# NEMA 23 brushless servo motor

**Who needs it, and why**
- Builders of small dosing, scanning and printing machines, who buy through our dealers.
- Their slow axes must creep without ripple. The motor must drop into existing machines and run with no setting-up by the dealer.
- Volume: 1,000 a year.

**What it must do**
- 0.65 N m continuous at stall, 2 N m peak, and 260 W at 4,500 rpm, from a 170 V DC bus.
- No cogging that can be felt by hand.
- Carry a belt's side pull of 90 N at the middle of the shaft extension.
- Hold its rating bolted to a 250 × 250 × 6 mm aluminium plate in 40 °C air.
- Give 1,000 encoder lines with an index, and three rotor-position signals for a six-step drive.
- Open a contact if it overheats.

**What it must fit**
- NEMA 23 face: 57.2 mm square, pilot 38.1 × 1.6 mm, four 5.54 mm holes on a 47.15 mm square.
- Plain round shaft, 9.52 mm diameter, 20.8 mm long from the face.
- Existing cable sets: MIL-DTL-26482 shell 14 bayonet plugs, one 12-way and one 18-way, with coupling rings up to 28.4 mm.
- At most 155 mm behind the mounting face, cables included. Nothing wider than the face, except that one side may rise 40 mm, plugs included.
- At most 1.8 kg.

**Where it works**
- Indoors, in dust. No washdown, and no oil at the shaft.
- The case must be earthed through the motor cable.

**Cost and our shop**
- Works cost at most USD 450, so that dealers can sell at about USD 1,100.
- We are a motor builder with a machine shop and one assembly cell.
- No budget for casting or moulding tools.
- The cell has no rig for setting rotor-position signals on a running motor.

**Design reasoning**

**1. The bus voltage fixes the winding**

4,500 rpm is 471 rad/s, so 260 W means 0.55 N m at speed. I choose 32.4 V per 1,000 rpm, which gives 146 V of back voltage and, averaged over a six-step drive's steps, 0.30 N m/A. The current of 1.8 A through 7.5 ohms takes another 14 V, so 160 V of the 170 V is used. Stall needs 0.65 / 0.30 = 2.2 A and the peak 6.7 A. With the copper at 100 °C, stall heat is 2.2² × 7.5 × 1.31 = 48 W. I allow 60 W in all.

The price is paid at the top of the speed range. With hot copper, the full 2 N m is available only to about (170 - 6.7 × 7.5 × 1.31) / 32.4 = 3.2, or 3,200 rpm.

**2. No teeth, so nothing to cog**

- A toothed stator gives more torque for its length, but the magnets pull towards each tooth. Skewing the teeth reduces this and doesn't remove it.
- A smooth steel ring has no such positions. I take 145 rings of 0.35 mm, 50.75 mm long, 52 mm outside and 45 mm in the bore.

The wires then lie in the magnetic gap, which is (45 - 37.5) / 2 = 3.75 mm. Each phase has two coils of 80 turns, so two phases put 640 conductors in the field. They need 0.30 / (640 × 0.0508 × 0.0209) = 0.44 T on average. Magnets 4 mm thick with 1.05 T remanence give about 1.05 × 4 / 7.75 = 0.54 T at mid-pole.

Half the length would fit one row of magnets and save money. The stall current would double to 4.3 A in about 5.6 ohms, which is 4.3² × 5.6 × 1.31 = 136 W. That is too hot.

The ring is only 3.5 mm thick and runs near saturation, at an estimated 1.7 T cold. Stronger magnets would mostly saturate it, so the grade is N28UH.

**3. A winding that can still be put in**

Six coils each span 90° and have sides 25° wide, so twelve sides lie at 30° steps. Their ends must cross. Three coils bend outward by 3 mm at the front and three bend inward by 3 mm at the rear, so the finished winding slides into the stack from the front. The rear opening shrinks to 33 mm and the rotor is 38 mm, so the rotor must also enter from the front.

**4. A rotor that runs 0.5 mm from the winding**

- **Bearings.** The 9.52 mm shaft leads to a 6000 bearing in front, held both ways by shoulders and circlips. A 608 floats at the rear against a 30 N wave washer. They are 84.2 mm apart. The belt pulls 16 mm ahead of the front one, which carries 90 × 100.2 / 84.2 = 107 N. The rear one carries 17 N.
- **Shaft.** Stainless 303. The worst section is the 9.6 mm relief under the front bearing's rear edge: 16 MPa in bending, and 26 MPa combined with 2 N m of torque.
- **Hub.** Free-cutting steel, which carries the flux between poles. A 4 × 4 × 20 key takes 2 / 0.006 = 333 N over 16 × 1.3 mm, or 16 MPa.
- **Magnets.** Each pulls outward with 0.0182 × 471² × 0.0154 = 62 N at full speed. Glue and a 0.25 mm aramid band hold them, and eight spring pins space them.

**5. A light case without 28 milled slots**

The case is aluminium, at an estimated 0.57 kg. Steel would add about 1.1 kg and break the mass limit.

The body has seven grooves a side. Milling them means 28 × 80 mm = 2.2 m of narrow slot per motor. The cost target rules that out, so the section is extruded. The groove floors follow the bore and leave about 2.5 mm of wall. The corner hollows are centred on the customer's bolts.

Spigots align flange, body and rear housing, and four long 4-40 screws clamp them. The stator is bonded in; 2 N m is 77 N over 8,290 mm², or 0.01 MPa. A lug on each lamination, in a keyway, sets its angle.

**6. Rotor signals that need no setting**

An encoder with commutation tracks saves a board, but its disc must be turned to suit each running motor, and the cell has no rig for that. I use a separate board with three Hall sensors and a four-pole ring magnet 2.1 mm behind it. The shaft's keyway and rear flat face the same way. The flat times the magnet through its set screw and D bore.

The plays of lug, case screws and board screws, and the board's 0.15 mm sideways play at the sensors' 8 mm radius, add up to at most 0.2 + 0.7 + 0.6 + 1.1 = 2.6°, or 5.2° electrical, before key play. The bought encoder then needs only its air gap set, with its own gap setter.

**7. Plugs that stay inside the envelope**

- Receptacles facing rearward would end 149 mm behind the mounting face. That leaves 6 mm for a plug.
- One above the other, two 28.5 mm flanges need 57 mm of height, and 40 mm is allowed.
- Side by side and facing the shaft, they fit a block 33.7 mm high. Their mouths lie 75 mm behind the mounting face, which leaves that length for plugs and cable bends.

The frame width forces a 28.6 mm spacing. Coupling rings of 28.4 mm clear each other by 0.2 mm, so fingers can't pass between them.

**8. Earth and dust**

The earth lead ends on a tag under its own screw. Mating faces are masked from the anodising, so they conduct. Powder coat would insulate the cover, which a loose phase lead could then make live, so the cover's underside is masked from the coat where it meets the housing. Gaskets 1 mm thick sit in 0.8 mm seats, so the metal still meets. The shaft has only the bearing's shields.

**Making it, at 1,000 a year**

- Flange, rear housing, encoder plate and connector block: milled 6061, with no casting tool to pay for. Bearing pocket and spigot are cut in one holding.
- Body: extruded 6063, sawn, bored and broached.
- Laminations: 145,000 a year pay for a compound die.
- Shaft, rotor hub and target hub: turned. The shaft's seats are ground between centres.
- Cover and socket bracket: laser-cut 5052.
- Hall board: FR4, etched and populated.
- Two gaskets and the labels: steel-rule dies.
- Bought: magnets, bearings, encoder, receptacles, thermostat, plugs, wire, resin and fasteners.

**Assembly and service**

1. Bond the laminations, insert liner and winding, add links and thermostat, and pot.
2. Bond the stator into the body.
3. Build, band and balance the rotor; press on the rear bearing.
4. Fit the front bearing and rotor to the flange, then lower the body over the rotor on a guide.
5. Thread the leads through the sleeved 9 mm hole in the rear housing and close the case.
6. Fit board, target, plate and encoder, then the stator socket and earth tag.
7. Wire the connector block on the bench. Hold it 40 mm above its seat, latch three plugs and screw it down.
8. Fit the cover.

To change the encoder, remove the cover and block; its set screw is reached from above.

**Check against the brief**

- 0.65 N m continuous on the plate: to be tested. The winding is estimated at 100 °C.
- 2 N m peak: to be tested; limited above 3,200 rpm when hot. The buyer must say if that is enough.
- 260 W at 4,500 rpm: to be tested. The voltage sum leaves only 6 V when the copper is at 100 °C; if that is too little, the coils need fewer turns.
- Cogging: to be tested. Ripple: missed with a six-step drive if the back voltage is a sine, as the average of 0.30 N m/A assumes. The torque then dips by 1 - cos 30° = 13% at each step, and smooth creeping needs a sine drive, which the encoder can guide.
- 90 N belt pull: met, 26 MPa with peak torque. Groove factors of 5 in bending and 3 in torsion make it √((5 × 16)² + 3 × (3 × 11.5)²) = 100 MPa; 303 yields at 190 MPa and endures about 240 MPa polished. The front bearing takes 107 N of its 1.96 kN.
- Encoder: met, 1,000 lines with index. Rotor signals: fitted; their timing is to be tested.
- Overheating contact: fitted, opens at 110 °C; the encoder's 100 °C limit is to be tested.
- Face and shaft: drawn to size, except the bolt holes, at 5.6 mm instead of 5.54 mm. They must be made 5.54 mm unless the buyer agrees.
- Length: met, 140.1 of 155 mm over the cover screws. Cable bends are to be tried with the cable sets.
- Width: missed at worst. The case takes all 57.2 mm allowed, and the block can shift (3.2 - 2.84) / 2 = 0.18 mm on its screws. A jig must keep block, housing, body and receptacles in line while they are screwed down. The cover's powder coat adds about 0.1 mm a side, so a cover as wide as the case would make 57.4 mm and miss the limit. The cover is cut 56.4 mm square, for 56.6 mm when coated. It can also shift 0.2 mm on its screws, which puts its edge 56.6 / 2 + 0.2 = 28.5 mm from the axis, where 28.6 mm is allowed; the fit there is still to be tested.
- Rise: met, 33.8 of 40 mm; the plug rings reach 31.5 mm.
- Plug rings: to be tested with the cable sets. If they can't be turned home, the buyer must allow a wider spacing. The 0.2 mm between them shrinks to 0.1 mm if the receptacles shift on their screws until their flanges touch.
- Mass: estimated at 1.4 to 1.55 kg, to be weighed.
- Dust: to be tested. The spigot joints have no gaskets.
- Earth: provided, and the cover's masked underside carries it to the cover; resistance to be tested, also at the powder-coated cover.
- No setting rig: none is needed if the timing passes; if not, dowels must locate the board. No casting or moulding tools: open. The shop makes the stator's potting mould itself, and the buyer must say if the budget allows it.
- Cost: not costed. The extrusion, the bought encoder and the absence of casting tools serve it.

design.py (build123d, millimetres) builds the pieces and their assembly, and ends with product, the parts list, where each made piece names the folder of its shop programs. Its other words: bodies: what moves as one, the first standing still; joins: how the copies of a body hold; joints: a tree, each at 0 in the pose drawn; cables: drawn only; order: each copy with the way it comes from, and how far; show: about six seconds of the product at work; stands: false if it is held, hung or bolted down; mounted: what a wall, door or bench holds; in_place: wound, tied or threaded where it sits; yearly: how many are made in a year; spec: the ratings, loads, sizes and flows of such a product; drives: what moves each axis. Part 1 of 2:

FILE: design.py
"""Size 23 slotless brushless servo motor with a right-angle connector block.

Pieces on the motor's axis are built about z, which points to the rear; their x is the product's y and their y is up.
X_ sizes are stations along the axis, from the mounting face.
"""
import math

from build123d import *


INCH = 25.4
LEAD_IN = 0.5
EDGE_BREAK = 0.3

# Screws: 4-40 and 2-56 UNC (diameter, pitch, tap drill)
UNC4 = (2.84, 0.635, 2.25)
UNC2 = (2.18, 0.454, 1.75)
UNC4_CLEAR, UNC4_COUNTERBORE = 3.2, 4.9
THREAD_DEPTH, TAP_DRILL_DEPTH = 8.3, 9.5
SHORT_THREAD, SHORT_DRILL = 6.5, 7.6
DRILL_POINT = 118

# Case
FRAME = 57.2
HALF = FRAME / 2
FLANGE_T, FLANGE_CORNER = 8.4, 1.6
BODY_L = 79.9
HOUSING_L, CASE_CHAMFER = 47.3, 0.75
COVER_T, COVER_CORNER, COVER_BLEND, COVER_SCREW_SQUARE = 3, 1, 0.4, 50.8
COVER_SIDE = 56.4  # 56.6 when coated, which stays inside the frame when the cover shifts on its screws
COVER_HOLE = 3.4  # with room for the powder coat
GASKET_T, GASKET_W, SEAT_DEEP, SEAT_W = 1, 2, 0.8, 2.2  # 50 Shore A, self-adhesive, squeezed 20% when the metal faces meet
X_HOUSING = FLANGE_T + BODY_L
X_REAR = X_HOUSING + HOUSING_L

# NEMA 23 face
PILOT_D, PILOT_H = 38.1, 1.6
BOLT_SQUARE, BOLT_D = 47.15, 5.6  # 5.54 holes take the next stock drill
SHAFT_D, SHAFT_OUT, SHAFT_CHAMFER = 9.52, 20.8, 0.7

# Finned body
FACE_W = 38
GROOVE_W, GROOVE_FIRST, GROOVE_PITCH = 1.7, 6.6, 3.35
GROOVE_DEPTHS = (0.6, 1.6, 3, 4.8)  # the floors follow the tube
FIN_R = 0.25
CASE_SCREW_AT, CASE_SCREW_SINK, CASE_SCREW_HOLE = (-16.2, 23.8), 5, 3.5  # drilled through the wide land of each face
STATOR_BORE, REAR_BORE = 52.05, 51
STATOR_KEYWAY_W, STATOR_KEYWAY_TO = 3, 27
SPIGOT_L, SPIGOT_PLAY = 2, 0.05

# Stator
STACK_OD, STACK_ID, LAMINATION_T, LAMINATIONS = 52, 45, 0.35, 145
STACK_L = LAMINATIONS * LAMINATION_T
X_STACK = 23
LUG_W, LUG_TO, LUG_CORNER = 2.8, 26.8, 0.2  # keys the stator in the potting mould, and in the body within 0.25 degrees
LINER_OD, LINER_ID, LINER_PAST = 44.95, 44.6, 1
WINDING_BORE = 39
COIL_PITCH, COIL_SIDE = 90, 25  # degrees
COIL_CRANK, CRANK_FROM = 3, 1.6  # step of the end turns, which leaves 0.2 for polyimide tape between phases, and its start past the stack
FRONT_KNEE_FROM, REAR_KNEE_FROM = 1.1, 0.5  # a crank's leading face turns earlier, so that the bundle keeps its section
END_TURN_FROM, END_TURN_TO, COIL_CORNERS = CRANK_FROM + COIL_CRANK, 11.8, (2, 5)
# 32.4 V per 1000 rpm and 7.5 ohms between lines; at 0.48 over its coats the wire nests in 16 mm2, and a coil has 20 at its narrowest
TURNS, MAGNET_WIRE_D = 80, 0.425
LINK_D, LINK_R, LINK_PAST = 0.7, 23.5, (1.8, 2.6, 3.4)  # sleeved wire between the coils, behind the stack
SPLICE = (1.4, 6, 1)  # radial, tangential, axial
POTTING_PAST, BOND_LINE = 12.1, 0.025
THERMOSTAT = (2.2, 11, 5)  # radial, tangential, axial
THERMOSTAT_R, THERMOSTAT_PAST = 23.4, 7.8

# Leads
POWER_WIRE, THERMOSTAT_WIRE, SIGNAL_WIRE = 1.5, 1, 0.8  # 20, 24 and 28 AWG
LEAD_ANGLE, LEAD_R, LEAD_HOLE, LEAD_PAST = 110, 20, 9, 10.3  # where the leads leave the end turns
OUTER_LEAD_R, INNER_LEAD_R, PHASE_LEAD_TURN, THERMOSTAT_LEAD_R, THERMOSTAT_LEAD_TURN = 20.9, 18.3, 6, 23.1, 2.5
SLEEVE_OD, SLEEVE_ID, SLEEVE_L = 8.95, 8.45, 10  # guards the leads in the bearing wall, with 3 degrees of room each way
LEAD_BEND = 3.3  # radius, in diameters

# Bearings: bore, outside, width, inner ring's shoulder
FRONT_BEARING, REAR_BEARING = (10, 26, 8, 15.1), (8, 22, 7, 12.5)  # 6000 and 608
BALL_SHARE, SHIELD_GAP = 0.58, 0.1  # a ball's diameter over the width
X_FRONT_BEARING, X_REAR_BEARING = 1.6, X_HOUSING - SPIGOT_L
SEAT_TIGHT, POCKET_PLAY = 0.005, 0.02  # k5, and the wide end of H7
FRONT_OPENING, FRONT_BOSS_D, X_FRONT_BOSS = 20, 33, 13
BORE_GROOVE_D, BORE_GROOVE_W, SHAFT_GROOVE_D, SHAFT_GROOVE_W = 27.2, 1.3, 9.6, 1.1  # DIN 472 and DIN 471
BORE_CLIP_T, BORE_CLIP_LUG, BORE_CLIP_B, BORE_CLIP_HOLE, BORE_CLIP_GAP = 1.2, 4.7, 2.8, 2, 5.3  # DIN 472 26 x 1.2
SHAFT_CLIP_T, SHAFT_CLIP_LUG, SHAFT_CLIP_B, SHAFT_CLIP_HOLE, SHAFT_CLIP_WIDE, SHAFT_CLIP_GAP = 1, 3.3, 1.8, 1.5, 3, 2.4  # DIN 471 10 x 1
WAVE_OD, WAVE_ID, WAVE_T, WAVE_HIGH, WAVE_FREE = 21.6, 17.8, 0.3, 1.2, 2.06
REAR_OPENING = 16

# Rotor
X_SEAT_START, COLLAR_D, HUB_BORE, HUB_PLAY = -0.3, 13.5, 12, 0.02  # the hub is a bonded slip fit
KEY_W, KEY_H, KEY_L, KEY_CHAMFER, KEY_IN_SHAFT, KEY_IN_HUB = 4, 4, 20, 0.2, 2.5, 1.8  # DIN 6885 A 4 x 4 x 20
KEY_ANGLE, TAIL_FLAT, X_TAIL_FLAT = 90, 0.4, 105.7  # key and flat face the same way: the datum of commutation
SHANK_D, NECK_D, TAIL_D, X_TAIL_END = 11, 7.8, 6.34, 131.5  # 1/4 in encoder shaft
RELIEF_W, RELIEF_DEEP, CENTRE_HOLE = 1.1, 0.2, 2.5
HUB_D, RIM_D, RIM_L, HUB_RECESS_D, HUB_RECESS_L = 29.45, 34.5, 3, 18, 26
POLES, MAGNET_ROWS, MAGNET_L, MAGNET_ID, MAGNET_OD, MAGNET_ARC = 4, 2, INCH, 29.5, 37.5, 82  # the arcs leave room for the pins' free diameter
PIN_D, PIN_L, PIN_WALL, PIN_CHAMFER, PIN_SLOT, PIN_SUNK = 1.5, 8, 0.3, 0.35, 0.18, 4.3  # ISO 8752, one on each side of every magnet
BALANCE_D, BALANCE_R, BALANCE_DEPTHS = 3, 12, (5, 2)  # front and rear; they offset the keyway
ROTOR_D = 38
HUB_L = RIM_L + MAGNET_ROWS * MAGNET_L
X_HUB = X_STACK - RIM_L
HUB_SEAT_D, HUB_SEAT_L = HUB_BORE - HUB_PLAY, HUB_L - HUB_RECESS_L
X_KEY, KEY_FLOOR, FLAT_ABOVE = X_HUB + HUB_SEAT_L / 2, HUB_SEAT_D / 2 - KEY_IN_SHAFT, TAIL_D / 2 - TAIL_FLAT

# Inside the rear housing
HALL_BORE, X_BOARD, BOARD_RELIEF, BOARD_RELIEF_W, BOARD_RELIEF_L = 44, 97.5, 1.5, 29, 43
CAVITY, CAVITY_CORNER, X_PLATE = 48, 10, 113
SLOT_W, SLOT_Y, X_SLOT_FROM, X_SLOT_TO, SLOT_FLOOR, POCKET_CORNER = 31, 2.5, 98.5, 132, 15, 4.5
X_EARTH, LEDGE_Y = 125, -16.8
Z_SEAT = FRAME - SEAT_DEEP

# The stator's socket and its bracket
STATOR_SOCKET, STATOR_PLUG, STATOR_PITCH = (9.9, 16.9, 6.9), (6, 8), 3  # the plug's length inside and outside
X_SOCKET, SOCKET_Y, SOCKET_BELOW = 108.5, -7, 2.3
SOCKET_COLLAR, SOCKET_BARB, SOCKET_PLAY = 1, 0.5, 0.1
BRACKET_L, BRACKET_W, BRACKET_T, BRACKET_CORNER, BRACKET_Y = 16, 20, 1.5, 2, -10
X_BRACKET_SCREWS, BRACKET_THREAD, BRACKET_DRILL = (103.7, 110.2), 5.9, 7

# Hall board and its target
BOARD_D, BOARD_T, BOARD_HOLE, BOARD_FLAT, BOARD_NOTCH = 43.7, 1.6, 9.5, 17, 12
BOARD_SCREW_R = 17.5
SENSOR_R, SENSOR_ANGLE = 8, 270  # the middle one of three
HALL_SOCKET, HALL_MOUTH, HALL_WAYS, HALL_PITCH = (9.5, 4.05, 4.25), (5.5, 16.2), 5, 1.25  # JST GH
TARGET_OD, TARGET_ID, TARGET_FLAT, TARGET_T, X_TARGET = 20, 10, 4.4, 3, 101.2
TARGET_BACK_T, TARGET_BOSS_D, TARGET_SCREW_AT = 1.5, 12, 7.5
TAIL_BORE = INCH / 4

# Encoder and its plate
PLATE_T, PLATE_PLAY, PLATE_HOLE, PLATE_SCREW_R = 4, 0.3, 16, 25.5
CENTRING_L, CENTRING_PLAY = 1.5, 0.03  # the plate's spigot in the housing, and the encoder's in the plate
SHROUD_OD, SHROUD_ID, SHROUD_L = 23.5, 21.5, 11.4  # keeps the leads off the target
ENCODER_CAP_D, ENCODER_CAP_H = 16, 16.7  # closed over the hub
ENCODER_D, ENCODER_H, ENCODER_WALL, ENCODER_EAR_T, ENCODER_EAR_W, ENCODER_SCREW_R = 36, 10.5, 1.2, 1.6, 6, 23
ENCODER_SOCKET, ENCODER_SOCKET_TOP, ENCODER_WAYS, ENCODER_PITCH = (13, 6, 4.5), 22, 8, 1.25
DISC_D, DISC_T, DISC_AT, DISC_HUB_D, DISC_HUB_FROM, DISC_HUB_TO, DISC_SCREW_AT = 30, 0.6, 4, 13, 2, 15, 12.7
DISC_HUB_ROOM = 1.5  # the disc's hub stands free of the target hub, so that the encoder sets its own air gap
PLUG_IN, PLUG_OUT, SOCKET_WALL = 3, 2, 0.5
LATCH_W, LATCH_L, LATCH_H, LATCH_IN, LATCH_PLAY = 3, 1.2, 0.35, 1.4, 0.1  # a plug's barb and its window
X_ENCODER = X_PLATE + PLATE_T
PLATE_SPIGOT_D = HALL_BORE - CENTRING_PLAY
TARGET_HUB_L = X_ENCODER + DISC_HUB_FROM - DISC_HUB_ROOM - X_TARGET

# Connector block
BLOCK_H, BLOCK_SCREW_SPAN = 33.7, 50
BLOCK_FRONT_WALL, BLOCK_WALL, BLOCK_ROOM_W, BLOCK_SCREW_SINK = 9.5, 3.3, 41, 7.6
PORT_UP = 17.3
PORT_D, PORT_DEPTH = 21.3, 14
LABEL, LABEL_CORNER, LABEL_FROM, LABEL_Y = (13.5, 14, 0.1), 1.5, 1.9, 13.3
X_BLOCK = X_HOUSING + HOUSING_L / 2
BLOCK_ROOM_L = HOUSING_L - BLOCK_FRONT_WALL - BLOCK_WALL
BLOCK_ROOM_X = (BLOCK_FRONT_WALL - BLOCK_WALL) / 2

# MIL-DTL-26482 shell 14 receptacles; side by side they take plugs with coupling rings to 28.4 across
SHELL_SQUARE, SHELL_CORNER, SHELL_T, SHELL_HOLES, SHELL_HOLE_D = 28.5, 2.5, 1.6, 23, 3.05
BARREL_D, BARREL_L, SHELL_BLEND = 22.2, 11.3, 0.3
BARREL_BORE, BARREL_TAIL_D, BARREL_TAIL_L = 17.8, 20.9, 7  # the tail at the standard's largest
BAYONET_D, BAYONET_H, BAYONET_SUNK, BAYONET_BACK, BAYONET_ANGLES = 2, 1.2, 1, 2.5, (30, 150, 270)
KEYWAYS, KEYWAY_DEEP = ((90, 3.2), (10, 1.6), (190, 1.6), (235, 1.6), (305, 1.6)), 0.9  # angle and width
INSERT_FACE, CONTACT_OUT, CUP_L = 4.4, 6, 3.5
SHELL_GASKET_T, SHELL_GASKET_SET = 0.8, 0.65
X_SHELL = X_HOUSING - SHELL_GASKET_SET
X_CUPS = X_SHELL + BARREL_TAIL_L + CUP_L
POWER_CONTACT, SIGNAL_CONTACT = (1.6, 2.4), (1, 1.5)  # sizes 16 and 20: pin and cup

# Screw heads and the earth tag
CAP_HEADS = {UNC4: (4.65, 2.84, 3 / 32 * INCH), UNC2: (3.55, 2.18, 5 / 64 * INCH)}  # ASME B18.3: diameter, height, key
KNURL_FLUTES, KNURL_SIDE, KNURL_BAND = 24, 0.2, 0.7  # straight knurl over the top part of a head
BUTTON_HEAD = (5.4, 1.5, INCH / 16)
SET_SCREW_L, SET_SCREW_KEY = INCH / 8, 0.05 * INCH
TAG_HOLE, TAG_RING, TAG_T, TAG_BEND, TAG_TAIL, TAG_WIDE, TAG_EYE, TAG_ANGLE = 3.2, 5.5, 0.3, 4.5, 7.5, 3, 1.4, 45
TOOTH_WASHER, WASHER_TEETH = (6.4, 3, 0.4), 8

BASE = (Align.CENTER, Align.CENTER, Align.MIN)
TOP = (Align.CENTER, Align.CENTER, Align.MAX)
OUTWARD = (Align.MIN, Align.CENTER, Align.MIN)
ON_TOP = (Align.CENTER, Align.MIN, Align.MIN)


def polar(radius, angle):
    return radius * math.cos(math.radians(angle)), radius * math.sin(math.radians(angle))


def square(side):
    return [(sx * side / 2, sy * side / 2) for sx, sy in ((1, 1), (-1, 1), (-1, -1), (1, -1))]


CASE_SCREWS = [polar(math.hypot(*CASE_SCREW_AT), math.degrees(math.atan2(*CASE_SCREW_AT[::-1])) + 90 * k) for k in range(4)]
COVER_SCREWS = square(COVER_SCREW_SQUARE)
BOARD_SCREWS = [polar(BOARD_SCREW_R, a) for a in (0, 180)]
PLATE_SCREWS = [polar(PLATE_SCREW_R, a) for a in (135, 315)]
ENCODER_SCREWS = [polar(ENCODER_SCREW_R, a) for a in (45, 225)]
BLOCK_SCREWS = [(0, side * BLOCK_SCREW_SPAN / 2) for side in (-1, 1)]
MOTOR_PORT, FEEDBACK_PORT = PORTS = (-HALF / 2, HALF / 2)
SHELL_SCREWS = [(port + y, PORT_UP + z) for port in PORTS for y, z in square(SHELL_HOLES)]
POWER_CONTACTS = [polar(2.6, 90 * k) for k in range(4)]  # insert 14-12
SIGNAL_CONTACTS = [polar(6, 22.5 + 45 * k) for k in range(8)]
FEEDBACK_CONTACTS = [polar(6.4, 90 + 360 / 11 * k) for k in range(11)] + [polar(3.3, 60 * k) for k in range(6)] + [(0, 0)]  # insert 14-18
BRACKET_SCREWS = [(x, LEDGE_Y) for x in X_BRACKET_SCREWS]
# U and V are soldered to the starts of the two coils that lie there, W to the link from its first coil's start
PHASE_LEADS = [polar(OUTER_LEAD_R, LEAD_ANGLE - PHASE_LEAD_TURN), polar(INNER_LEAD_R, LEAD_ANGLE + PHASE_LEAD_TURN), polar(INNER_LEAD_R, LEAD_ANGLE)]
THERMOSTAT_LEADS = [polar(THERMOSTAT_LEAD_R, LEAD_ANGLE + side * THERMOSTAT_LEAD_TURN) for side in (1, -1)]


def half_section(points):
    """A sketch to revolve about z, from (diameter, z) corners."""
    with BuildSketch(Plane.XZ) as section:
        Polygon(*[(d / 2, z) for d, z in points], align=None)
    return section.sketch


def tapped_hole(thread=UNC4, thread_depth=THREAD_DEPTH, drill_depth=TAP_DRILL_DEPTH):
    """The room of a blind tapped hole, from z = 0 down."""
    d, _, drill = thread
    point = drill / 2 / math.tan(math.radians(DRILL_POINT / 2))
    with BuildPart() as hole:
        revolve(half_section([(0, 0), (d, 0), (d, -thread_depth), (drill, -thread_depth), (drill, -drill_depth), (0, -drill_depth - point)]), Axis.Z)
    return hole.part


def drilled_hole(d, depth):
    """The room of a blind hole with the drill's point, from z = 0 down."""
    with BuildPart() as hole:
        revolve(half_section([(0, 0), (d, 0), (d, -depth), (0, -depth - d / 2 / math.tan(math.radians(DRILL_POINT / 2)))]), Axis.Z)
    return hole.part


def rims(part, z, *diameters):
    """The round edges about the axis at height z."""
    return [e for e in part.edges().filter_by(GeomType.CIRCLE)
            if (e.arc_center - Vector(0, 0, z)).length < 1e-4 and any(abs(2 * e.radius - d) < 1e-4 for d in diameters)]


def ring(outside, bore, length):
    with BuildPart() as tube:
        with BuildSketch():
            Circle(outside / 2)
            Circle(bore / 2, mode=Mode.SUBTRACT)
        extrude(amount=length)
    return tube.part


# ---------------------------------------------------------------- case

FRONT_SPIGOT_D, REAR_SPIGOT_D = STATOR_BORE - SPIGOT_PLAY, REAR_BORE - SPIGOT_PLAY
FRONT_POCKET_D, REAR_POCKET_D = FRONT_BEARING[1] + POCKET_PLAY, REAR_BEARING[1] + POCKET_PLAY
X_FRONT_SHOULDER = X_FRONT_BEARING + FRONT_BEARING[2]
X_WAVE = X_REAR_BEARING + REAR_BEARING[2]
CAVITY_SIZE, ROOM_SIZE = (CAVITY, CAVITY, CAVITY_CORNER), (BLOCK_ROOM_L, BLOCK_ROOM_W, POCKET_CORNER)


def grown(size, by):
    length, width, corner = size
    return length + 2 * by, width + 2 * by, corner + by


def make_front_flange():
    with BuildPart() as flange:
        with BuildSketch():
            RectangleRounded(FRAME, FRAME, FLANGE_CORNER)
        extrude(amount=FLANGE_T)
        chamfer(flange.edges().group_by(Axis.Z)[0] + flange.edges().group_by(Axis.Z)[-1], EDGE_BREAK)
        Cylinder(PILOT_D / 2, PILOT_H, align=TOP)  # NEMA 23 pilot
        with Locations((0, 0, FLANGE_T)):
            Cylinder(FRONT_SPIGOT_D / 2, SPIGOT_L, align=BASE)
            Cylinder(FRONT_BOSS_D / 2, X_FRONT_BOSS - FLANGE_T, align=BASE)
        Hole(FRONT_OPENING / 2)
        with Locations((0, 0, X_FRONT_BEARING)):
            Cylinder(FRONT_POCKET_D / 2, X_FRONT_BOSS, align=BASE, mode=Mode.SUBTRACT)
        with Locations((0, 0, X_FRONT_SHOULDER)):
            Cylinder(BORE_GROOVE_D / 2, BORE_GROOVE_W, align=BASE, mode=Mode.SUBTRACT)
        chamfer(rims(flange, -PILOT_H, PILOT_D, FRONT_OPENING) + rims(flange, FLANGE_T + SPIGOT_L, FRONT_SPIGOT_D), EDGE_BREAK)
        chamfer(rims(flange, X_FRONT_BOSS, FRONT_BOSS_D, FRONT_POCKET_D), LEAD_IN)
        with Locations(Plane.XY.offset(FLANGE_T)), Locations(*square(BOLT_SQUARE)):  # NEMA 23 bolt holes
            CounterSinkHole(BOLT_D / 2, BOLT_D / 2 + LEAD_IN, counter_sink_angle=90)
        with Locations(*CASE_SCREWS):
            Hole(UNC4_CLEAR / 2)
            Cylinder(UNC4_COUNTERBORE / 2, CASE_SCREW_SINK, align=BASE, mode=Mode.SUBTRACT)
    return flange.part


def body_section():
    """The extrusion's outline: each face has four grooves, a flat band, three grooves and a land."""
    hollow = FRAME - FACE_W
    grooves = [(side * (GROOVE_FIRST + k * GROOVE_PITCH), deep) for side, count in ((1, 4), (-1, 3)) for k, deep in enumerate(GROOVE_DEPTHS[:count])]
    with BuildSketch() as section:
        Rectangle(FRAME, FRAME)
        with Locations(*square(FRAME)):
            RectangleRounded(hollow, hollow, (BOLT_SQUARE - FACE_W) / 2, mode=Mode.SUBTRACT)
        for across, deep in grooves:
            with PolarLocations(0, 4), Locations((across, HALF)):
                RectangleRounded(GROOVE_W, 2 * deep, FIN_R, mode=Mode.SUBTRACT)
        fillet([v for v in section.vertices() if max(abs(v.X), abs(v.Y)) > HALF - 1e-4], FIN_R)
    return section.sketch


STATOR_SEAT = X_STACK + STACK_L - FLANGE_T


def make_finned_body():
    with BuildPart() as body:
        extrude(body_section(), amount=BODY_L)
        Hole(REAR_BORE / 2)
        Cylinder(STATOR_BORE / 2, STATOR_SEAT, align=BASE, mode=Mode.SUBTRACT)
        chamfer(rims(body, 0, STATOR_BORE) + rims(body, BODY_L, REAR_BORE), EDGE_BREAK)
        Box(STATOR_KEYWAY_TO, STATOR_KEYWAY_W, BODY_L, align=OUTWARD, mode=Mode.SUBTRACT)
        with Locations(*CASE_SCREWS):
            Hole(CASE_SCREW_HOLE / 2)
    return body.part


def make_rear_housing():
    tapped, short, shallow = tapped_hole(), tapped_hole(UNC4, SHORT_THREAD, SHORT_DRILL), tapped_hole(UNC4, BRACKET_THREAD, BRACKET_DRILL)
    ledge, step = X_BOARD - X_HOUSING, X_PLATE - X_HOUSING
    top = Plane((0, HALF, -X_HOUSING), x_dir=(0, 0, 1), z_dir=(0, 1, 0))  # its x is the station, its y the product's y
    with BuildPart() as housing:
        Box(FRAME, FRAME, HOUSING_L, align=BASE)
        chamfer(housing.edges().filter_by(Axis.Z), CASE_CHAMFER)
        Cylinder(REAR_SPIGOT_D / 2, SPIGOT_L, align=TOP)
        Hole(REAR_OPENING / 2)
        with Locations((0, 0, X_WAVE + WAVE_HIGH - X_HOUSING)):
            Cylinder(REAR_POCKET_D / 2, HOUSING_L, align=TOP, mode=Mode.SUBTRACT)
        chamfer(rims(housing, -SPIGOT_L, REAR_SPIGOT_D, REAR_POCKET_D), EDGE_BREAK)
        with BuildSketch(Plane.XY.offset(HOUSING_L)):  # the cover gasket's seat
            RectangleRounded(*grown(CAVITY_SIZE, SEAT_W))
        extrude(amount=-SEAT_DEEP, mode=Mode.SUBTRACT)
        with BuildSketch(Plane.XY.offset(step)):  # room for the encoder
            RectangleRounded(*CAVITY_SIZE)
        extrude(amount=HOUSING_L, mode=Mode.SUBTRACT)
        chamfer(housing.faces().filter_by(Plane.XY).sort_by(Axis.Z)[-2].inner_wires()[0].edges(), EDGE_BREAK)
        with Locations((0, 0, ledge)):  # centres the Hall board and the encoder plate
            Cylinder(HALL_BORE / 2, step - ledge, align=BASE, mode=Mode.SUBTRACT)
        chamfer(rims(housing, step, HALL_BORE), EDGE_BREAK)
        with BuildSketch(Plane.XY.offset(ledge)):  # clears the board's tracks
            SlotOverall(BOARD_RELIEF_L, BOARD_RELIEF_W, rotation=90)
        extrude(amount=-BOARD_RELIEF, mode=Mode.SUBTRACT)
        with BuildSketch(top):  # the block gasket's seat
            with Locations((X_BLOCK + BLOCK_ROOM_X, 0)):
                RectangleRounded(*grown(ROOM_SIZE, SEAT_W))
        extrude(amount=-SEAT_DEEP, mode=Mode.SUBTRACT)
        with BuildSketch(top):  # way for the wires and for the set screws' key
            with Locations(((X_SLOT_FROM + X_SLOT_TO) / 2, SLOT_Y)):
                RectangleRounded(X_SLOT_TO - X_SLOT_FROM, SLOT_W, POCKET_CORNER)
        extrude(amount=SLOT_FLOOR - HALF, mode=Mode.SUBTRACT)
        with Locations((*polar(LEAD_R, LEAD_ANGLE), step)):
            Cylinder(LEAD_HOLE / 2, HOUSING_L, align=TOP, mode=Mode.SUBTRACT)
        with Locations(*[Location((x, y, 0), (180, 0, 0)) for x, y in CASE_SCREWS]):
            add(tapped, mode=Mode.SUBTRACT)
        with Locations(*[(x, y, HOUSING_L) for x, y in COVER_SCREWS]):
            add(tapped, mode=Mode.SUBTRACT)
        with Locations(*[(x, y, step) for x, y in PLATE_SCREWS]):
            add(short, mode=Mode.SUBTRACT)
        with Locations(*BOARD_SCREWS):
            Hole(UNC4[0] / 2)
        with Locations(top):
            with Locations(*[(X_BLOCK + x, y) for x, y in BLOCK_SCREWS]):
                add(tapped, mode=Mode.SUBTRACT)
            with Locations(*[(x, y, -SEAT_DEEP) for x, y in BRACKET_SCREWS]):
                add(shallow, mode=Mode.SUBTRACT)
            with Locations((X_EARTH, LEDGE_Y)):
                Cylinder(UNC4[0] / 2, HALF - SLOT_FLOOR, align=TOP, mode=Mode.SUBTRACT)
    return housing.part


def make_connector_block():
    """Built as it stands, about the middle of its underside."""
    tapped = tapped_hole(UNC4, SHORT_THREAD, SHORT_DRILL)  # blind, so that none leads past the gaskets
    front = Plane((-HOUSING_L / 2, 0, 0), x_dir=(0, -1, 0), z_dir=(-1, 0, 0))
    with BuildPart() as block:
        Box(HOUSING_L, FRAME, BLOCK_H, align=BASE)
        chamfer(block.edges().filter_by(Axis.X), CASE_CHAMFER)
        with BuildSketch():
            with Locations((BLOCK_ROOM_X, 0)):
                RectangleRounded(*ROOM_SIZE)
        extrude(amount=BLOCK_H - BLOCK_WALL, mode=Mode.SUBTRACT)
        with Locations(front):  # MIL-DTL-26482 shell 14 cut-outs
            with Locations(*[(y, PORT_UP) for y in PORTS]):
                CounterSinkHole(PORT_D / 2, PORT_D / 2 + EDGE_BREAK, PORT_DEPTH, 90)
            with Locations(*SHELL_SCREWS):
                add(tapped, mode=Mode.SUBTRACT)
        with Locations(*[(x, y, BLOCK_H) for x, y in BLOCK_SCREWS]):
            CounterBoreHole(UNC4_CLEAR / 2, UNC4_COUNTERBORE / 2, BLOCK_SCREW_SINK)
    return block.part


def make_rear_cover():
    with BuildPart() as cover:
        with BuildSketch():
            RectangleRounded(COVER_SIDE, COVER_SIDE, COVER_CORNER)
            with Locations(*COVER_SCREWS):
                Circle(COVER_HOLE / 2, mode=Mode.SUBTRACT)
        extrude(amount=COVER_T)
        fillet(cover.faces().sort_by(Axis.Z)[-1].outer_wire().edges(), COVER_BLEND)
    return cover.part


SOCKET_WINDOW = (STATOR_SOCKET[2] + 2 * SOCKET_PLAY, STATOR_SOCKET[0] + 2 * SOCKET_PLAY)
BRACKET_HOLES = [(x - X_SOCKET, y - BRACKET_Y) for x, y in BRACKET_SCREWS]


def make_socket_bracket():
    """Built as it lies, about the middle of its underside."""
    with BuildPart() as bracket:
        with BuildSketch():
            RectangleRounded(BRACKET_L, BRACKET_W, BRACKET_CORNER)
            with Locations((0, SOCKET_Y - BRACKET_Y)):
                RectangleRounded(*SOCKET_WINDOW, EDGE_BREAK, mode=Mode.SUBTRACT)
            with Locations(*BRACKET_HOLES):
                Circle(UNC4_CLEAR / 2, mode=Mode.SUBTRACT)
        extrude(amount=BRACKET_T)
    return bracket.part


def gasket(opening):
    with BuildPart() as frame:
        with BuildSketch():
            RectangleRounded(*grown(opening, GASKET_W))
            RectangleRounded(*opening, mode=Mode.SUBTRACT)
        extrude(amount=GASKET_T)
    return frame.part


def make_cover_gasket():
    return gasket(CAVITY_SIZE)


def make_block_gasket():
    return gasket(ROOM_SIZE)


def make_label():
    with BuildPart() as label:
        with BuildSketch():
            RectangleRounded(*LABEL[:2], LABEL_CORNER)
        extrude(amount=LABEL[2])
    return label.part


# ---------------------------------------------------------------- stator, built from the stack's front face

def make_lamination():
    with BuildPart() as lamination:
        with BuildSketch() as flat:
            Circle(STACK_OD / 2)
            Rectangle(LUG_TO, LUG_W, align=(Align.MIN, Align.CENTER))
            fillet(flat.vertices().filter_by_position(Axis.X, 0, LUG_TO), LUG_CORNER)
            Circle(STACK_ID / 2, mode=Mode.SUBTRACT)
        extrude(amount=LAMINATION_T)
    return lamination.part


def make_liner():
    return ring(LINER_OD, LINER_ID, STACK_L + 2 * LINER_PAST)


def coil_outline(angle, past, corner):
    """A sector about +x that reaches past both ends of the stack, with round corners."""
    with BuildPart() as sector:
        with BuildSketch(Plane.XZ.rotated((0, 0, -angle / 2))):
            with Locations((WINDING_BORE / 2, STACK_L / 2)):
                Rectangle(WINDING_BORE / 3, STACK_L + 2 * past)
        revolve(axis=Axis.Z, revolution_arc=angle)
        fillet([e for e in sector.edges().filter_by(GeomType.LINE) if e.length < STACK_L], corner)
    return sector.part


def coil(front_crank, rear_crank):
    """An end that is cranked crosses the sides of its neighbours. Seen from outside, every coil runs anticlockwise from its start to its finish."""
    def face(d, front, rear):
        return [(d + 2 * front_crank, -POTTING_PAST), (d + 2 * front_crank, -front - COIL_CRANK), (d, -front),
                (d, STACK_L + rear), (d + 2 * rear_crank, STACK_L + rear + COIL_CRANK), (d + 2 * rear_crank, STACK_L + POTTING_PAST)]

    layer = half_section(face(WINDING_BORE, CRANK_FROM, REAR_KNEE_FROM) + face(LINER_ID, FRONT_KNEE_FROM, CRANK_FROM)[::-1])
    outside = coil_outline(COIL_PITCH + COIL_SIDE, END_TURN_TO, COIL_CORNERS[1])
    window = coil_outline(COIL_PITCH - COIL_SIDE, END_TURN_FROM, COIL_CORNERS[0])
    with BuildPart() as turns:  # all turns as one solid
        revolve(layer, Axis.Z)
        add(outside, mode=Mode.INTERSECT)
        add(window, mode=Mode.SUBTRACT)
    return turns.part


def make_outer_coil():
    return coil(COIL_CRANK, 0)


def make_inner_coil():
    return coil(0, -COIL_CRANK)


def make_lead_sleeve():
    return ring(SLEEVE_OD, SLEEVE_ID, SLEEVE_L)


def make_thermostat():
    with BuildPart() as switch:
        Box(*THERMOSTAT)
        fillet(switch.edges().filter_by(Axis.Z), LEAD_IN)
    return switch.part


OUTER_COILS = [LEAD_ANGLE + 120 * k for k in range(3)]
INNER_COILS = [angle + 60 for angle in OUTER_COILS]
START, FINISH = -1, 1  # the side of a coil on which that end of its wire lies
# Every phase runs from its lead through two opposite coils, each from start to finish, to the star: U, V and W lie at 220, 340 and 100 electrical degrees
# Each link's place, and its ends as (kind of coil, which one, which side)
LINKS = {
    "U": (LINK_PAST[0], [("Outer", 0, FINISH), ("Inner", 1, START)]),
    "V": (LINK_PAST[1], [("Inner", 0, FINISH), ("Outer", 2, START)]),
    "W": (LINK_PAST[0], [("Outer", 1, FINISH), ("Inner", 2, START)]),
    "star": (LINK_PAST[2], [("Inner", 1, FINISH), ("Outer", 2, FINISH), ("Inner", 2, FINISH)]),
    "lead W": (LINK_PAST[2], [("Outer", 1, START)])}
THERMOSTAT_PLACE = Rot(0, 0, LEAD_ANGLE) * Pos(THERMOSTAT_R, 0, STACK_L + THERMOSTAT_PAST)


def link_wire(past, ends):
    """An arc round the end turns, with a tail down to a splice on each coil's side. A link with one splice runs on to its lead."""
    z, overrun = STACK_L + past, math.degrees(LINK_D / LINK_R)
    angles = [(OUTER_COILS if kind == "Outer" else INNER_COILS)[k] + side * COIL_PITCH / 2 for kind, k, side in ends]
    first = angles[0] if len(ends) > 1 else LEAD_ANGLE
    with BuildPart() as link:
        with BuildSketch(Plane.XZ.rotated((0, 0, first - overrun))):
            with Locations((LINK_R, z)):
                Circle(LINK_D / 2)
        revolve(axis=Axis.Z, revolution_arc=angles[-1] - first + 2 * overrun)
        if len(ends) == 1:
            with Locations(Rot(0, 0, LEAD_ANGLE) * Pos(INNER_LEAD_R, 0, z)):  # in the gap between two inner coils
                Cylinder(MAGNET_WIRE_D / 2, LINK_R - INNER_LEAD_R, rotation=(0, 90, 0), align=BASE)
                with Locations((0, 0, -LINK_D)):
                    Cylinder(LINK_D / 2, LEAD_PAST - past + LINK_D, align=BASE)
        for angle, (kind, *_) in zip(angles, ends):
            r = LINER_ID / 2 - (past - CRANK_FROM if kind == "Inner" else 0)
            with Locations(Rot(0, 0, angle) * Pos(r, 0, z)):
                Cylinder(MAGNET_WIRE_D / 2, LINK_R - r, rotation=(0, 90, 0), align=BASE)
                Box(*SPLICE)
    return link.part


def make_link(name):
    wire_alone, outer, inner = link_wire(*LINKS[name]), make_outer_coil(), make_inner_coil()
    with BuildPart() as link:
        add(wire_alone)
        for turns, angles in ((outer, OUTER_COILS), (inner, INNER_COILS)):
            with PolarLocations(0, len(angles), angles[0]):
                add(turns, mode=Mode.SUBTRACT)
    return link.part


def make_potting():
    """The resin that fills the mould round coils, links and thermostat, on a stepped mandrel. The mould sets coils and leads to the stack's lug."""
    front_d, rear_d, step_d = STATOR_BORE - 2 * BOND_LINE, REAR_BORE - 2 * BOND_LINE, WINDING_BORE - 2 * COIL_CRANK
    end = STACK_L + POTTING_PAST
    mould = half_section([
        (WINDING_BORE, -POTTING_PAST), (front_d, -POTTING_PAST), (front_d, 0), (LINER_OD, 0), (LINER_OD, -LINER_PAST), (LINER_ID, -LINER_PAST),
        (LINER_ID, STACK_L + LINER_PAST), (LINER_OD, STACK_L + LINER_PAST), (LINER_OD, STACK_L), (rear_d, STACK_L), (rear_d, end),
        (step_d, end), (step_d, STACK_L + REAR_KNEE_FROM + COIL_CRANK), (WINDING_BORE, STACK_L + REAR_KNEE_FROM)])
    outer, inner, thermostat = make_outer_coil(), make_inner_coil(), make_thermostat()
    links = [link_wire(*link) for link in LINKS.values()]
    with BuildPart() as resin:
        revolve(mould, Axis.Z)
        chamfer(rims(resin, end, rear_d), LEAD_IN)
        add(links, mode=Mode.SUBTRACT)
        for turns, angles in ((outer, OUTER_COILS), (inner, INNER_COILS)):
            with PolarLocations(0, len(angles), angles[0]):
                add(turns, mode=Mode.SUBTRACT)
        with Locations(THERMOSTAT_PLACE):
            add(thermostat, mode=Mode.SUBTRACT)
        for leads, d in ((PHASE_LEADS, POWER_WIRE), (THERMOSTAT_LEADS, THERMOSTAT_WIRE)):
            with Locations(*[(x, y, end) for x, y in leads]):
                Cylinder(d / 2 + BOND_LINE, POTTING_PAST - LEAD_PAST, align=TOP, mode=Mode.SUBTRACT)
    return resin.part


# ---------------------------------------------------------------- rotor

# The shaft's steps: diameter, from, to
SHAFT_STEPS = [
    (SHAFT_D, -SHAFT_OUT, X_SEAT_START),
    (FRONT_BEARING[0] + SEAT_TIGHT, X_SEAT_START, X_FRONT_SHOULDER),
    (COLLAR_D, X_FRONT_SHOULDER, X_HUB),
    (HUB_SEAT_D, X_HUB, X_HUB + HUB_SEAT_L),
    (SHANK_D, X_HUB + HUB_SEAT_L, X_REAR_BEARING),
    (REAR_BEARING[0] + SEAT_TIGHT, X_REAR_BEARING, X_WAVE + LEAD_IN),
    (NECK_D, X_WAVE + LEAD_IN, X_TARGET),
    (TAIL_D, X_TARGET, X_TAIL_END)]
SHAFT_CHAMFERS = [(SHAFT_CHAMFER, 0), (0.2, 0), (EDGE_BREAK, EDGE_BREAK), (0, LEAD_IN), (0, EDGE_BREAK), (0, 0.1), (0, 0.1), (0, LEAD_IN)]  # front and rear of each step
# The circlip's groove and the reliefs at ground shoulders: floor diameter, from, width
SHAFT_GROOVES = [
    (SHAFT_GROOVE_D, X_FRONT_BEARING - SHAFT_GROOVE_W, SHAFT_GROOVE_W),
    (FRONT_BEARING[0] - 2 * RELIEF_DEEP, X_FRONT_SHOULDER - RELIEF_W, RELIEF_W),
    (HUB_BORE - 2 * RELIEF_DEEP, X_HUB, RELIEF_W),
    (REAR_BEARING[0] - 2 * RELIEF_DEEP, X_REAR_BEARING, RELIEF_W)]


def shaft_outline(steps=SHAFT_STEPS):
    corners = []
    for (d, start, end), (front, rear) in zip(steps, SHAFT_CHAMFERS):
        corners += [(d - 2 * front, start), (d, start + front), (d, end - rear), (d - 2 * rear, end)]
    return list(dict.fromkeys(corners))


def make_shaft():
    centre = CENTRE_HOLE / 2 / math.tan(math.radians(30))
    with BuildPart() as shaft:
        revolve(half_section([(0, centre - SHAFT_OUT), (CENTRE_HOLE, -SHAFT_OUT), *shaft_outline(), (CENTRE_HOLE, X_TAIL_END), (0, X_TAIL_END - centre)]), Axis.Z)
        for floor, start, width in SHAFT_GROOVES:
            with BuildSketch(Plane.XY.offset(start)):
                Circle(COLLAR_D)
                Circle(floor / 2, mode=Mode.SUBTRACT)
            extrude(amount=width, mode=Mode.SUBTRACT)
        with BuildSketch(Plane((0, KEY_FLOOR, X_KEY), x_dir=(0, 0, 1), z_dir=(0, 1, 0))):
            SlotOverall(KEY_L, KEY_W)
        extrude(amount=KEY_H, mode=Mode.SUBTRACT)
        with Locations((0, FLAT_ABOVE, X_TAIL_FLAT)):  # for both set screws
            Box(TAIL_D, TAIL_D, X_TAIL_END - X_TAIL_FLAT, align=ON_TOP, mode=Mode.SUBTRACT)
    return shaft.part


def make_hub_key():
    with BuildPart() as key:
        with BuildSketch():
            SlotOverall(KEY_L, KEY_W)
        extrude(amount=KEY_H)
        chamfer(key.edges().group_by(Axis.Z)[0] + key.edges().group_by(Axis.Z)[-1], KEY_CHAMFER)
    return key.part


# The target's south pole lies at its flat. It faces the middle sensor when a north pole faces phase U, so the sensors switch as the line voltages pass zero
NORTH_ANGLE = (OUTER_COILS[0] - SENSOR_ANGLE) % (720 / POLES)  # from the key
POLE_ANGLES = [NORTH_ANGLE + 360 / POLES * k for k in range(POLES)]
MAGNET_PINS = [(angle + 180 / POLES, RIM_L + (row + 0.5) * MAGNET_L) for row in range(MAGNET_ROWS) for angle in POLE_ANGLES]
PIN_PLACES = [Rot(0, 0, angle) * Pos(HUB_D / 2, 0, z) * Rot(0, 90, 0) for angle, z in MAGNET_PINS]


def make_rotor_hub():
    """Its keyway lies toward +x."""
    pin_hole, (front_hole, rear_hole) = drilled_hole(PIN_D, PIN_SUNK), (drilled_hole(BALANCE_D, depth) for depth in BALANCE_DEPTHS)
    with BuildPart() as hub:
        Cylinder(HUB_D / 2, HUB_L, align=BASE)
        Cylinder(RIM_D / 2, RIM_L, align=BASE)  # stops the magnets
        with Locations((0, 0, HUB_L)):
            CounterBoreHole(HUB_BORE / 2, HUB_RECESS_D / 2, HUB_RECESS_L)
        chamfer(rims(hub, 0, RIM_D, HUB_BORE) + rims(hub, HUB_L, HUB_D, HUB_RECESS_D), EDGE_BREAK)
        Box(HUB_BORE / 2 + KEY_IN_HUB, KEY_W, HUB_SEAT_L, align=OUTWARD, mode=Mode.SUBTRACT)
        with Locations(*PIN_PLACES):
            add(pin_hole, mode=Mode.SUBTRACT)
        with Locations(Location((-BALANCE_R, 0, 0), (180, 0, 0))):
            add(front_hole, mode=Mode.SUBTRACT)
        with Locations((-BALANCE_R, 0, HUB_L)):
            add(rear_hole, mode=Mode.SUBTRACT)
    return hub.part


def make_magnet_pin():
    with BuildPart() as pin:
        Cylinder(PIN_D / 2, PIN_L, align=BASE)
        chamfer(pin.edges().filter_by(GeomType.CIRCLE), PIN_CHAMFER, PIN_WALL / 2)
        Hole(PIN_D / 2 - PIN_WALL)
        Box(PIN_D, PIN_SLOT, PIN_L, align=OUTWARD, mode=Mode.SUBTRACT)
    return pin.part


def make_magnet():
    with BuildPart() as magnet:
        revolve(half_section([(MAGNET_ID, 0), (MAGNET_OD, 0), (MAGNET_OD, MAGNET_L), (MAGNET_ID, MAGNET_L)]), Axis.Z, MAGNET_ARC)
        chamfer(magnet.edges().filter_by(GeomType.CIRCLE), EDGE_BREAK)
    return magnet.part


def make_rotor_band():
    return ring(ROTOR_D, MAGNET_OD, MAGNET_ROWS * MAGNET_L)


# ---------------------------------------------------------------- bearings

def make_bearing_inner(bore, outside, width, shoulder):
    with BuildPart() as inner:
        Cylinder(shoulder / 2, width, align=BASE)
        Hole(bore / 2)
        chamfer(rims(inner, 0, bore) + rims(inner, width, bore), EDGE_BREAK)
        with Locations((0, 0, width / 2)):  # raceway
            Torus((bore + outside) / 4, BALL_SHARE * width / 2 + POCKET_PLAY, mode=Mode.SUBTRACT)
    return inner.part


def make_bearing_outer(bore, outside, width, shoulder):
    with BuildPart() as outer:  # ring, shields and balls as one solid
        Cylinder(outside / 2, width, align=BASE)
        Hole(shoulder / 2 + SHIELD_GAP)
        with Locations((0, 0, 0), (0, 0, width)):
            Cylinder((outside + bore - shoulder) / 2, 2 * EDGE_BREAK, mode=Mode.SUBTRACT)
        with Locations((0, 0, width / 2)):
            Torus((bore + outside) / 4, BALL_SHARE * width / 2)
        chamfer(rims(outer, 0, outside) + rims(outer, width, outside), EDGE_BREAK)
    return outer.part


def make_bore_circlip():
    outer = BORE_GROOVE_D / 2
    reach, across = outer - BORE_CLIP_LUG + BORE_CLIP_HOLE, BORE_CLIP_GAP / 2 + BORE_CLIP_HOLE
    turn = math.asin(across / reach)
    with BuildPart() as clip:
        with BuildSketch() as flat:
            Circle(outer + BORE_CLIP_B)
            with Locations((0, -0.2 * BORE_CLIP_B)):
                Circle(outer - 0.8 * BORE_CLIP_B, mode=Mode.SUBTRACT)  # the ring thins towards its lugs
            with Locations(Rot(0, 0, math.degrees(turn))), Locations((-BORE_CLIP_GAP / 4, -outer)):
                Rectangle(2 * BORE_CLIP_HOLE + BORE_CLIP_GAP / 2, 2 * BORE_CLIP_LUG)
            mirror(about=Plane.YZ)
            Circle(outer, mode=Mode.INTERSECT)
            Rectangle(BORE_CLIP_GAP, 2 * outer, align=(Align.CENTER, Align.MAX), mode=Mode.SUBTRACT)
            fillet(flat.vertices(), 0.2 * BORE_CLIP_B)
            with Locations(*[(side * across, -reach * math.cos(turn)) for side in (-1, 1)]):
                Circle(BORE_CLIP_HOLE / 2, mode=Mode.SUBTRACT)
        extrude(amount=BORE_CLIP_T)
    return clip.part


def make_shaft_circlip():
    inner, across = SHAFT_GROOVE_D / 2, (SHAFT_CLIP_GAP + SHAFT_CLIP_WIDE) / 2
    down = math.sqrt((inner + SHAFT_CLIP_LUG - SHAFT_CLIP_HOLE) ** 2 - across**2)
    with BuildPart() as clip:
        with BuildSketch() as flat:
            with Locations((0, 0.2 * SHAFT_CLIP_B)):
                Circle(inner + 0.8 * SHAFT_CLIP_B)  # the ring thins towards its lugs
            with Locations((-across, -0.6 * inner), (across, -0.6 * inner)):
                Rectangle(SHAFT_CLIP_WIDE, inner + SHAFT_CLIP_LUG, align=(Align.CENTER, Align.MAX))
            Circle(inner + SHAFT_CLIP_LUG, mode=Mode.INTERSECT)
            Circle(inner, mode=Mode.SUBTRACT)
            Rectangle(SHAFT_CLIP_GAP, inner + 2 * SHAFT_CLIP_LUG, align=(Align.CENTER, Align.MAX), mode=Mode.SUBTRACT)
            fillet(flat.vertices(), 0.15 * SHAFT_CLIP_B)
            with Locations((-across, -down), (across, -down)):
                Circle(SHAFT_CLIP_HOLE / 2, mode=Mode.SUBTRACT)
        extrude(amount=SHAFT_CLIP_T)
    return clip.part


def make_wave_washer():
    wave = (WAVE_HIGH - WAVE_T) / 2
    inside, outside = (Edge.make_spline([(*polar(d / 2, a), wave + wave * math.cos(math.radians(3 * a))) for a in range(0, 360, 10)], periodic=True)
                       for d in (WAVE_ID, WAVE_OD))
    with BuildPart() as washer:
        extrude(Face.make_surface_from_curves(inside, outside), amount=WAVE_T, dir=(0, 0, 1))
    return washer.part

# ---------------------------------------------------------------- feedback

def board_outline():
    with BuildSketch() as outline:
        Circle(BOARD_D / 2)
        with Locations((0, BOARD_FLAT)):
            Rectangle(BOARD_D, BOARD_D, align=(Align.CENTER, Align.MIN), mode=Mode.SUBTRACT)
        with Locations(polar(LEAD_R, LEAD_ANGLE)):  # the stator's leads pass here
            Circle(BOARD_NOTCH / 2, mode=Mode.SUBTRACT)
        Circle(BOARD_HOLE / 2, mode=Mode.SUBTRACT)
        with Locations(*BOARD_SCREWS):
            Circle(UNC4_CLEAR / 2, mode=Mode.SUBTRACT)
    return outline.sketch


def make_hall_board():
    with BuildPart() as board:
        extrude(board_outline(), amount=BOARD_T)
    return board.part


def plug_section(socket):
    """The outline of a plug for that socket, seen along y, with the two corners that key it."""
    with BuildSketch(Plane.XZ) as section:
        Rectangle(socket[0] - 2 * SOCKET_WALL, socket[2] - 2 * SOCKET_WALL)
        chamfer(section.vertices().group_by(Axis.Y)[0], SOCKET_WALL)
    return section.sketch


def plug_room(socket, inside=PLUG_IN):
    """What a socket leaves open for its plug, with the window that the barb catches in."""
    with BuildPart() as room:
        extrude(plug_section(socket), amount=inside, dir=(0, -1, 0))
        with Locations((0, -LATCH_IN - LATCH_L / 2, 0)):
            Box(LATCH_W + 2 * LATCH_PLAY, LATCH_L + 2 * LATCH_PLAY, socket[2] / 2, align=BASE)
    return room.part


def make_plug(socket, inside=PLUG_IN, outside=PLUG_OUT):
    """About the middle of the socket's mouth, which faces +y."""
    with BuildPart() as body:
        extrude(plug_section(socket), amount=inside, dir=(0, -1, 0))
        Box(socket[0], outside, socket[2] - SOCKET_WALL, align=(Align.CENTER, Align.MIN, Align.CENTER))
        with BuildSketch(Plane.YZ), Locations((-LATCH_IN, socket[2] / 2 - SOCKET_WALL)):
            Polygon((0, 0), (0, LATCH_H), (-LATCH_L, 0), align=None)
        extrude(amount=LATCH_W / 2, both=True)
    return body.part


def make_hall_socket():
    room = plug_room(HALL_SOCKET)
    with BuildPart() as socket:
        Box(*HALL_SOCKET, align=(Align.CENTER, Align.MAX, Align.CENTER))
        add(room, mode=Mode.SUBTRACT)
    return socket.part


def make_stator_socket():
    """It stands on its collar, and two barbs catch under the bracket."""
    (width, length, height), room = STATOR_SOCKET, plug_room(STATOR_SOCKET, STATOR_PLUG[0])
    catch = SOCKET_BELOW - length
    with BuildPart() as socket:
        Box(*STATOR_SOCKET, align=(Align.CENTER, Align.MAX, Align.CENTER))
        with Locations((0, catch + BRACKET_T, 0)):
            Box(width + 2 * SOCKET_COLLAR, SOCKET_COLLAR, height + 2 * SOCKET_COLLAR, align=(Align.CENTER, Align.MIN, Align.CENTER))
        with BuildSketch():
            Polygon((width / 2, -length), (width / 2 + SOCKET_BARB, catch - SOCKET_PLAY), (width / 2, catch - SOCKET_PLAY), align=None)
            mirror(about=Plane.YZ)
        extrude(amount=LATCH_W / 2, both=True)
        add(room, mode=Mode.SUBTRACT)
    return socket.part


def make_target_hub():
    with BuildPart() as hub:
        Cylinder(TARGET_ID / 2 - BOND_LINE, TARGET_T, align=BASE)
        with Locations((0, 0, TARGET_T)):
            Cylinder(TARGET_OD / 2, TARGET_BACK_T, align=BASE)  # back iron
            Cylinder(TARGET_BOSS_D / 2, TARGET_HUB_L - TARGET_T, align=BASE)
        Hole(TAIL_BORE / 2)
        chamfer(rims(hub, 0, TARGET_ID - 2 * BOND_LINE, TAIL_BORE) + rims(hub, TARGET_HUB_L, TARGET_BOSS_D), EDGE_BREAK)
        with Locations((0, TARGET_FLAT - BOND_LINE, 0)):  # keys the magnet to the set screw
            Box(TARGET_ID, TARGET_ID, TARGET_T, align=ON_TOP, mode=Mode.SUBTRACT)
        with Locations(Location((0, 0, TARGET_SCREW_AT), (-90, 0, 0))):
            Cylinder(UNC4[0] / 2, TARGET_BOSS_D, align=BASE, mode=Mode.SUBTRACT)
    return hub.part


def make_target_magnet():
    with BuildPart() as magnet:
        with BuildSketch():
            Circle(TARGET_OD / 2)
            Circle(TARGET_ID / 2, mode=Mode.SUBTRACT)
            with Locations((0, TARGET_FLAT)):
                Rectangle(TARGET_ID, TARGET_ID / 2 - TARGET_FLAT + LEAD_IN, align=(Align.CENTER, Align.MIN))
        extrude(amount=TARGET_T)
        chamfer(magnet.edges().group_by(Axis.Z)[0] + magnet.edges().group_by(Axis.Z)[-1], EDGE_BREAK)
    return magnet.part


def make_encoder_plate():
    with BuildPart() as plate:
        with BuildSketch():
            RectangleRounded(*grown(CAVITY_SIZE, -PLATE_PLAY))
        extrude(amount=PLATE_T)
        Cylinder(PLATE_SPIGOT_D / 2, CENTRING_L, align=TOP)
        Cylinder(SHROUD_OD / 2, SHROUD_L, align=TOP)
        with Locations((0, 0, -CENTRING_L)):
            Cylinder(SHROUD_ID / 2, SHROUD_L, align=TOP, mode=Mode.SUBTRACT)
        Hole(PLATE_HOLE / 2)
        chamfer(rims(plate, -CENTRING_L, PLATE_SPIGOT_D) + rims(plate, PLATE_T, PLATE_HOLE) + rims(plate, -SHROUD_L, SHROUD_OD, SHROUD_ID), EDGE_BREAK)
        with Locations(*PLATE_SCREWS):
            Hole(UNC4_CLEAR / 2)
        with Locations(*ENCODER_SCREWS):
            Hole(UNC2[0] / 2)
    return plate.part


ENCODER_MOUTH = (0, ENCODER_SOCKET_TOP, ENCODER_H / 2)


def make_encoder_case():
    room = plug_room(ENCODER_SOCKET)
    with BuildPart() as case:
        Cylinder(ENCODER_D / 2, ENCODER_H, align=BASE)
        fillet(rims(case, ENCODER_H, ENCODER_D), ENCODER_WALL)
        with BuildSketch():
            SlotCenterPoint((0, 0), ENCODER_SCREWS[0], ENCODER_EAR_W)
            with Locations(*ENCODER_SCREWS):
                Circle(UNC2[0] / 2 + 0.1, mode=Mode.SUBTRACT)
        extrude(amount=ENCODER_EAR_T)
        with Locations(ENCODER_MOUTH):
            Box(*ENCODER_SOCKET, align=(Align.CENTER, Align.MAX, Align.CENTER))
            add(room, mode=Mode.SUBTRACT)
        Cylinder(ENCODER_CAP_D / 2, ENCODER_CAP_H, align=BASE)
        Cylinder((PLATE_HOLE - CENTRING_PLAY) / 2, CENTRING_L, align=TOP)
        chamfer(rims(case, -CENTRING_L, PLATE_HOLE - CENTRING_PLAY) + rims(case, ENCODER_CAP_H, ENCODER_CAP_D), EDGE_BREAK)
        with Locations((0, 0, ENCODER_CAP_H - ENCODER_WALL)):
            Cylinder(DISC_HUB_D / 2 + LEAD_IN, ENCODER_CAP_H + CENTRING_L, align=TOP, mode=Mode.SUBTRACT)
        with Locations(Location((0, 0, DISC_SCREW_AT), (-90, 0, 0))):  # way to the set screw
            Cylinder(UNC4_CLEAR / 2, ENCODER_CAP_D, align=BASE, mode=Mode.SUBTRACT)
        with Locations((0, 0, DISC_AT)):
            Cylinder(DISC_D / 2 + 1, DISC_T + 2 * LEAD_IN, mode=Mode.SUBTRACT)
    return case.part


def make_encoder_disc():
    with BuildPart() as disc:
        with Locations((0, 0, DISC_HUB_FROM)):
            Cylinder(DISC_HUB_D / 2, DISC_HUB_TO - DISC_HUB_FROM, align=BASE)
        with Locations((0, 0, DISC_AT)):
            Cylinder(DISC_D / 2, DISC_T)
        Hole(TAIL_BORE / 2)
        chamfer(rims(disc, DISC_HUB_FROM, TAIL_BORE), EDGE_BREAK)
        with Locations(Location((0, 0, DISC_SCREW_AT), (-90, 0, 0))):
            Cylinder(UNC4[0] / 2, DISC_HUB_D, align=BASE, mode=Mode.SUBTRACT)
    return disc.part


# ---------------------------------------------------------------- receptacles, built from the back of the flange

SHELL_FACE = -SHELL_T - BARREL_L
BAYONETS = [Rot(0, 0, a) * Pos(BARREL_D / 2 - BAYONET_SUNK, 0, SHELL_FACE + BAYONET_BACK) * Rot(0, 90, 0) for a in BAYONET_ANGLES]


def shell_flange():
    with BuildSketch() as flange:
        RectangleRounded(SHELL_SQUARE, SHELL_SQUARE, SHELL_CORNER)
        with Locations(*square(SHELL_HOLES)):
            Circle(SHELL_HOLE_D / 2, mode=Mode.SUBTRACT)
    return flange.sketch


def make_shell():
    with BuildPart() as shell:
        extrude(shell_flange(), amount=-SHELL_T)
        fillet(shell.faces().sort_by(Axis.Z)[0].outer_wire().edges(), SHELL_BLEND)
        Cylinder(BARREL_D / 2, -SHELL_FACE, align=TOP)
        fillet(rims(shell, -SHELL_T, BARREL_D), SHELL_BLEND)
        Cylinder(BARREL_TAIL_D / 2, BARREL_TAIL_L, align=BASE)
        Hole(BARREL_BORE / 2)
        chamfer(rims(shell, SHELL_FACE, BARREL_D, BARREL_BORE) + rims(shell, BARREL_TAIL_L, BARREL_TAIL_D), EDGE_BREAK)
        with BuildSketch(Plane.XY.offset(SHELL_FACE)):
            for angle, width in KEYWAYS:
                with PolarLocations(BARREL_BORE / 2, 1, angle):
                    Rectangle(2 * KEYWAY_DEEP, width)
        extrude(amount=-SHELL_FACE - INSERT_FACE, mode=Mode.SUBTRACT)
        with Locations(*BAYONETS):
            Cylinder(BAYONET_D / 2, BARREL_D, align=BASE, mode=Mode.SUBTRACT)
    return shell.part


def make_bayonet_pin():
    with BuildPart() as pin:
        Cylinder(BAYONET_D / 2, BAYONET_SUNK + BAYONET_H, align=BASE)
        fillet(pin.edges().sort_by(Axis.Z)[-1], EDGE_BREAK)
        with Locations((0, 0, BAYONET_SUNK + BAYONET_H)):
            Cone(0, BAYONET_D / 4, EDGE_BREAK, align=TOP, mode=Mode.SUBTRACT)
    return pin.part


def make_insert(*layouts):
    with BuildPart() as body:
        with BuildSketch(Plane.XY.offset(-INSERT_FACE)):
            Circle(BARREL_BORE / 2)
            for places, (pin, _) in layouts:
                with Locations(*places):
                    Circle(pin / 2, mode=Mode.SUBTRACT)
        extrude(amount=INSERT_FACE + BARREL_TAIL_L)
    return body.part


def make_contact(pin, cup):
    with BuildPart() as body:
        with Locations((0, 0, BARREL_TAIL_L)):
            Cylinder(pin / 2, BARREL_TAIL_L + INSERT_FACE + CONTACT_OUT, align=TOP)
            Cylinder(cup / 2, CUP_L, align=BASE)
        chamfer(body.edges().sort_by(Axis.Z)[0], pin / 4)
    return body.part


def make_shell_gasket():
    with BuildPart() as sheet:
        extrude(shell_flange(), amount=SHELL_GASKET_T)
        Hole(PORT_D / 2)
    return sheet.part


# ---------------------------------------------------------------- screws and the earth tag


def key_socket(key, z):
    with BuildSketch(Plane.XY.offset(z)) as socket:
        RegularPolygon(key / 2, 6, major_radius=False)
    return socket.sketch
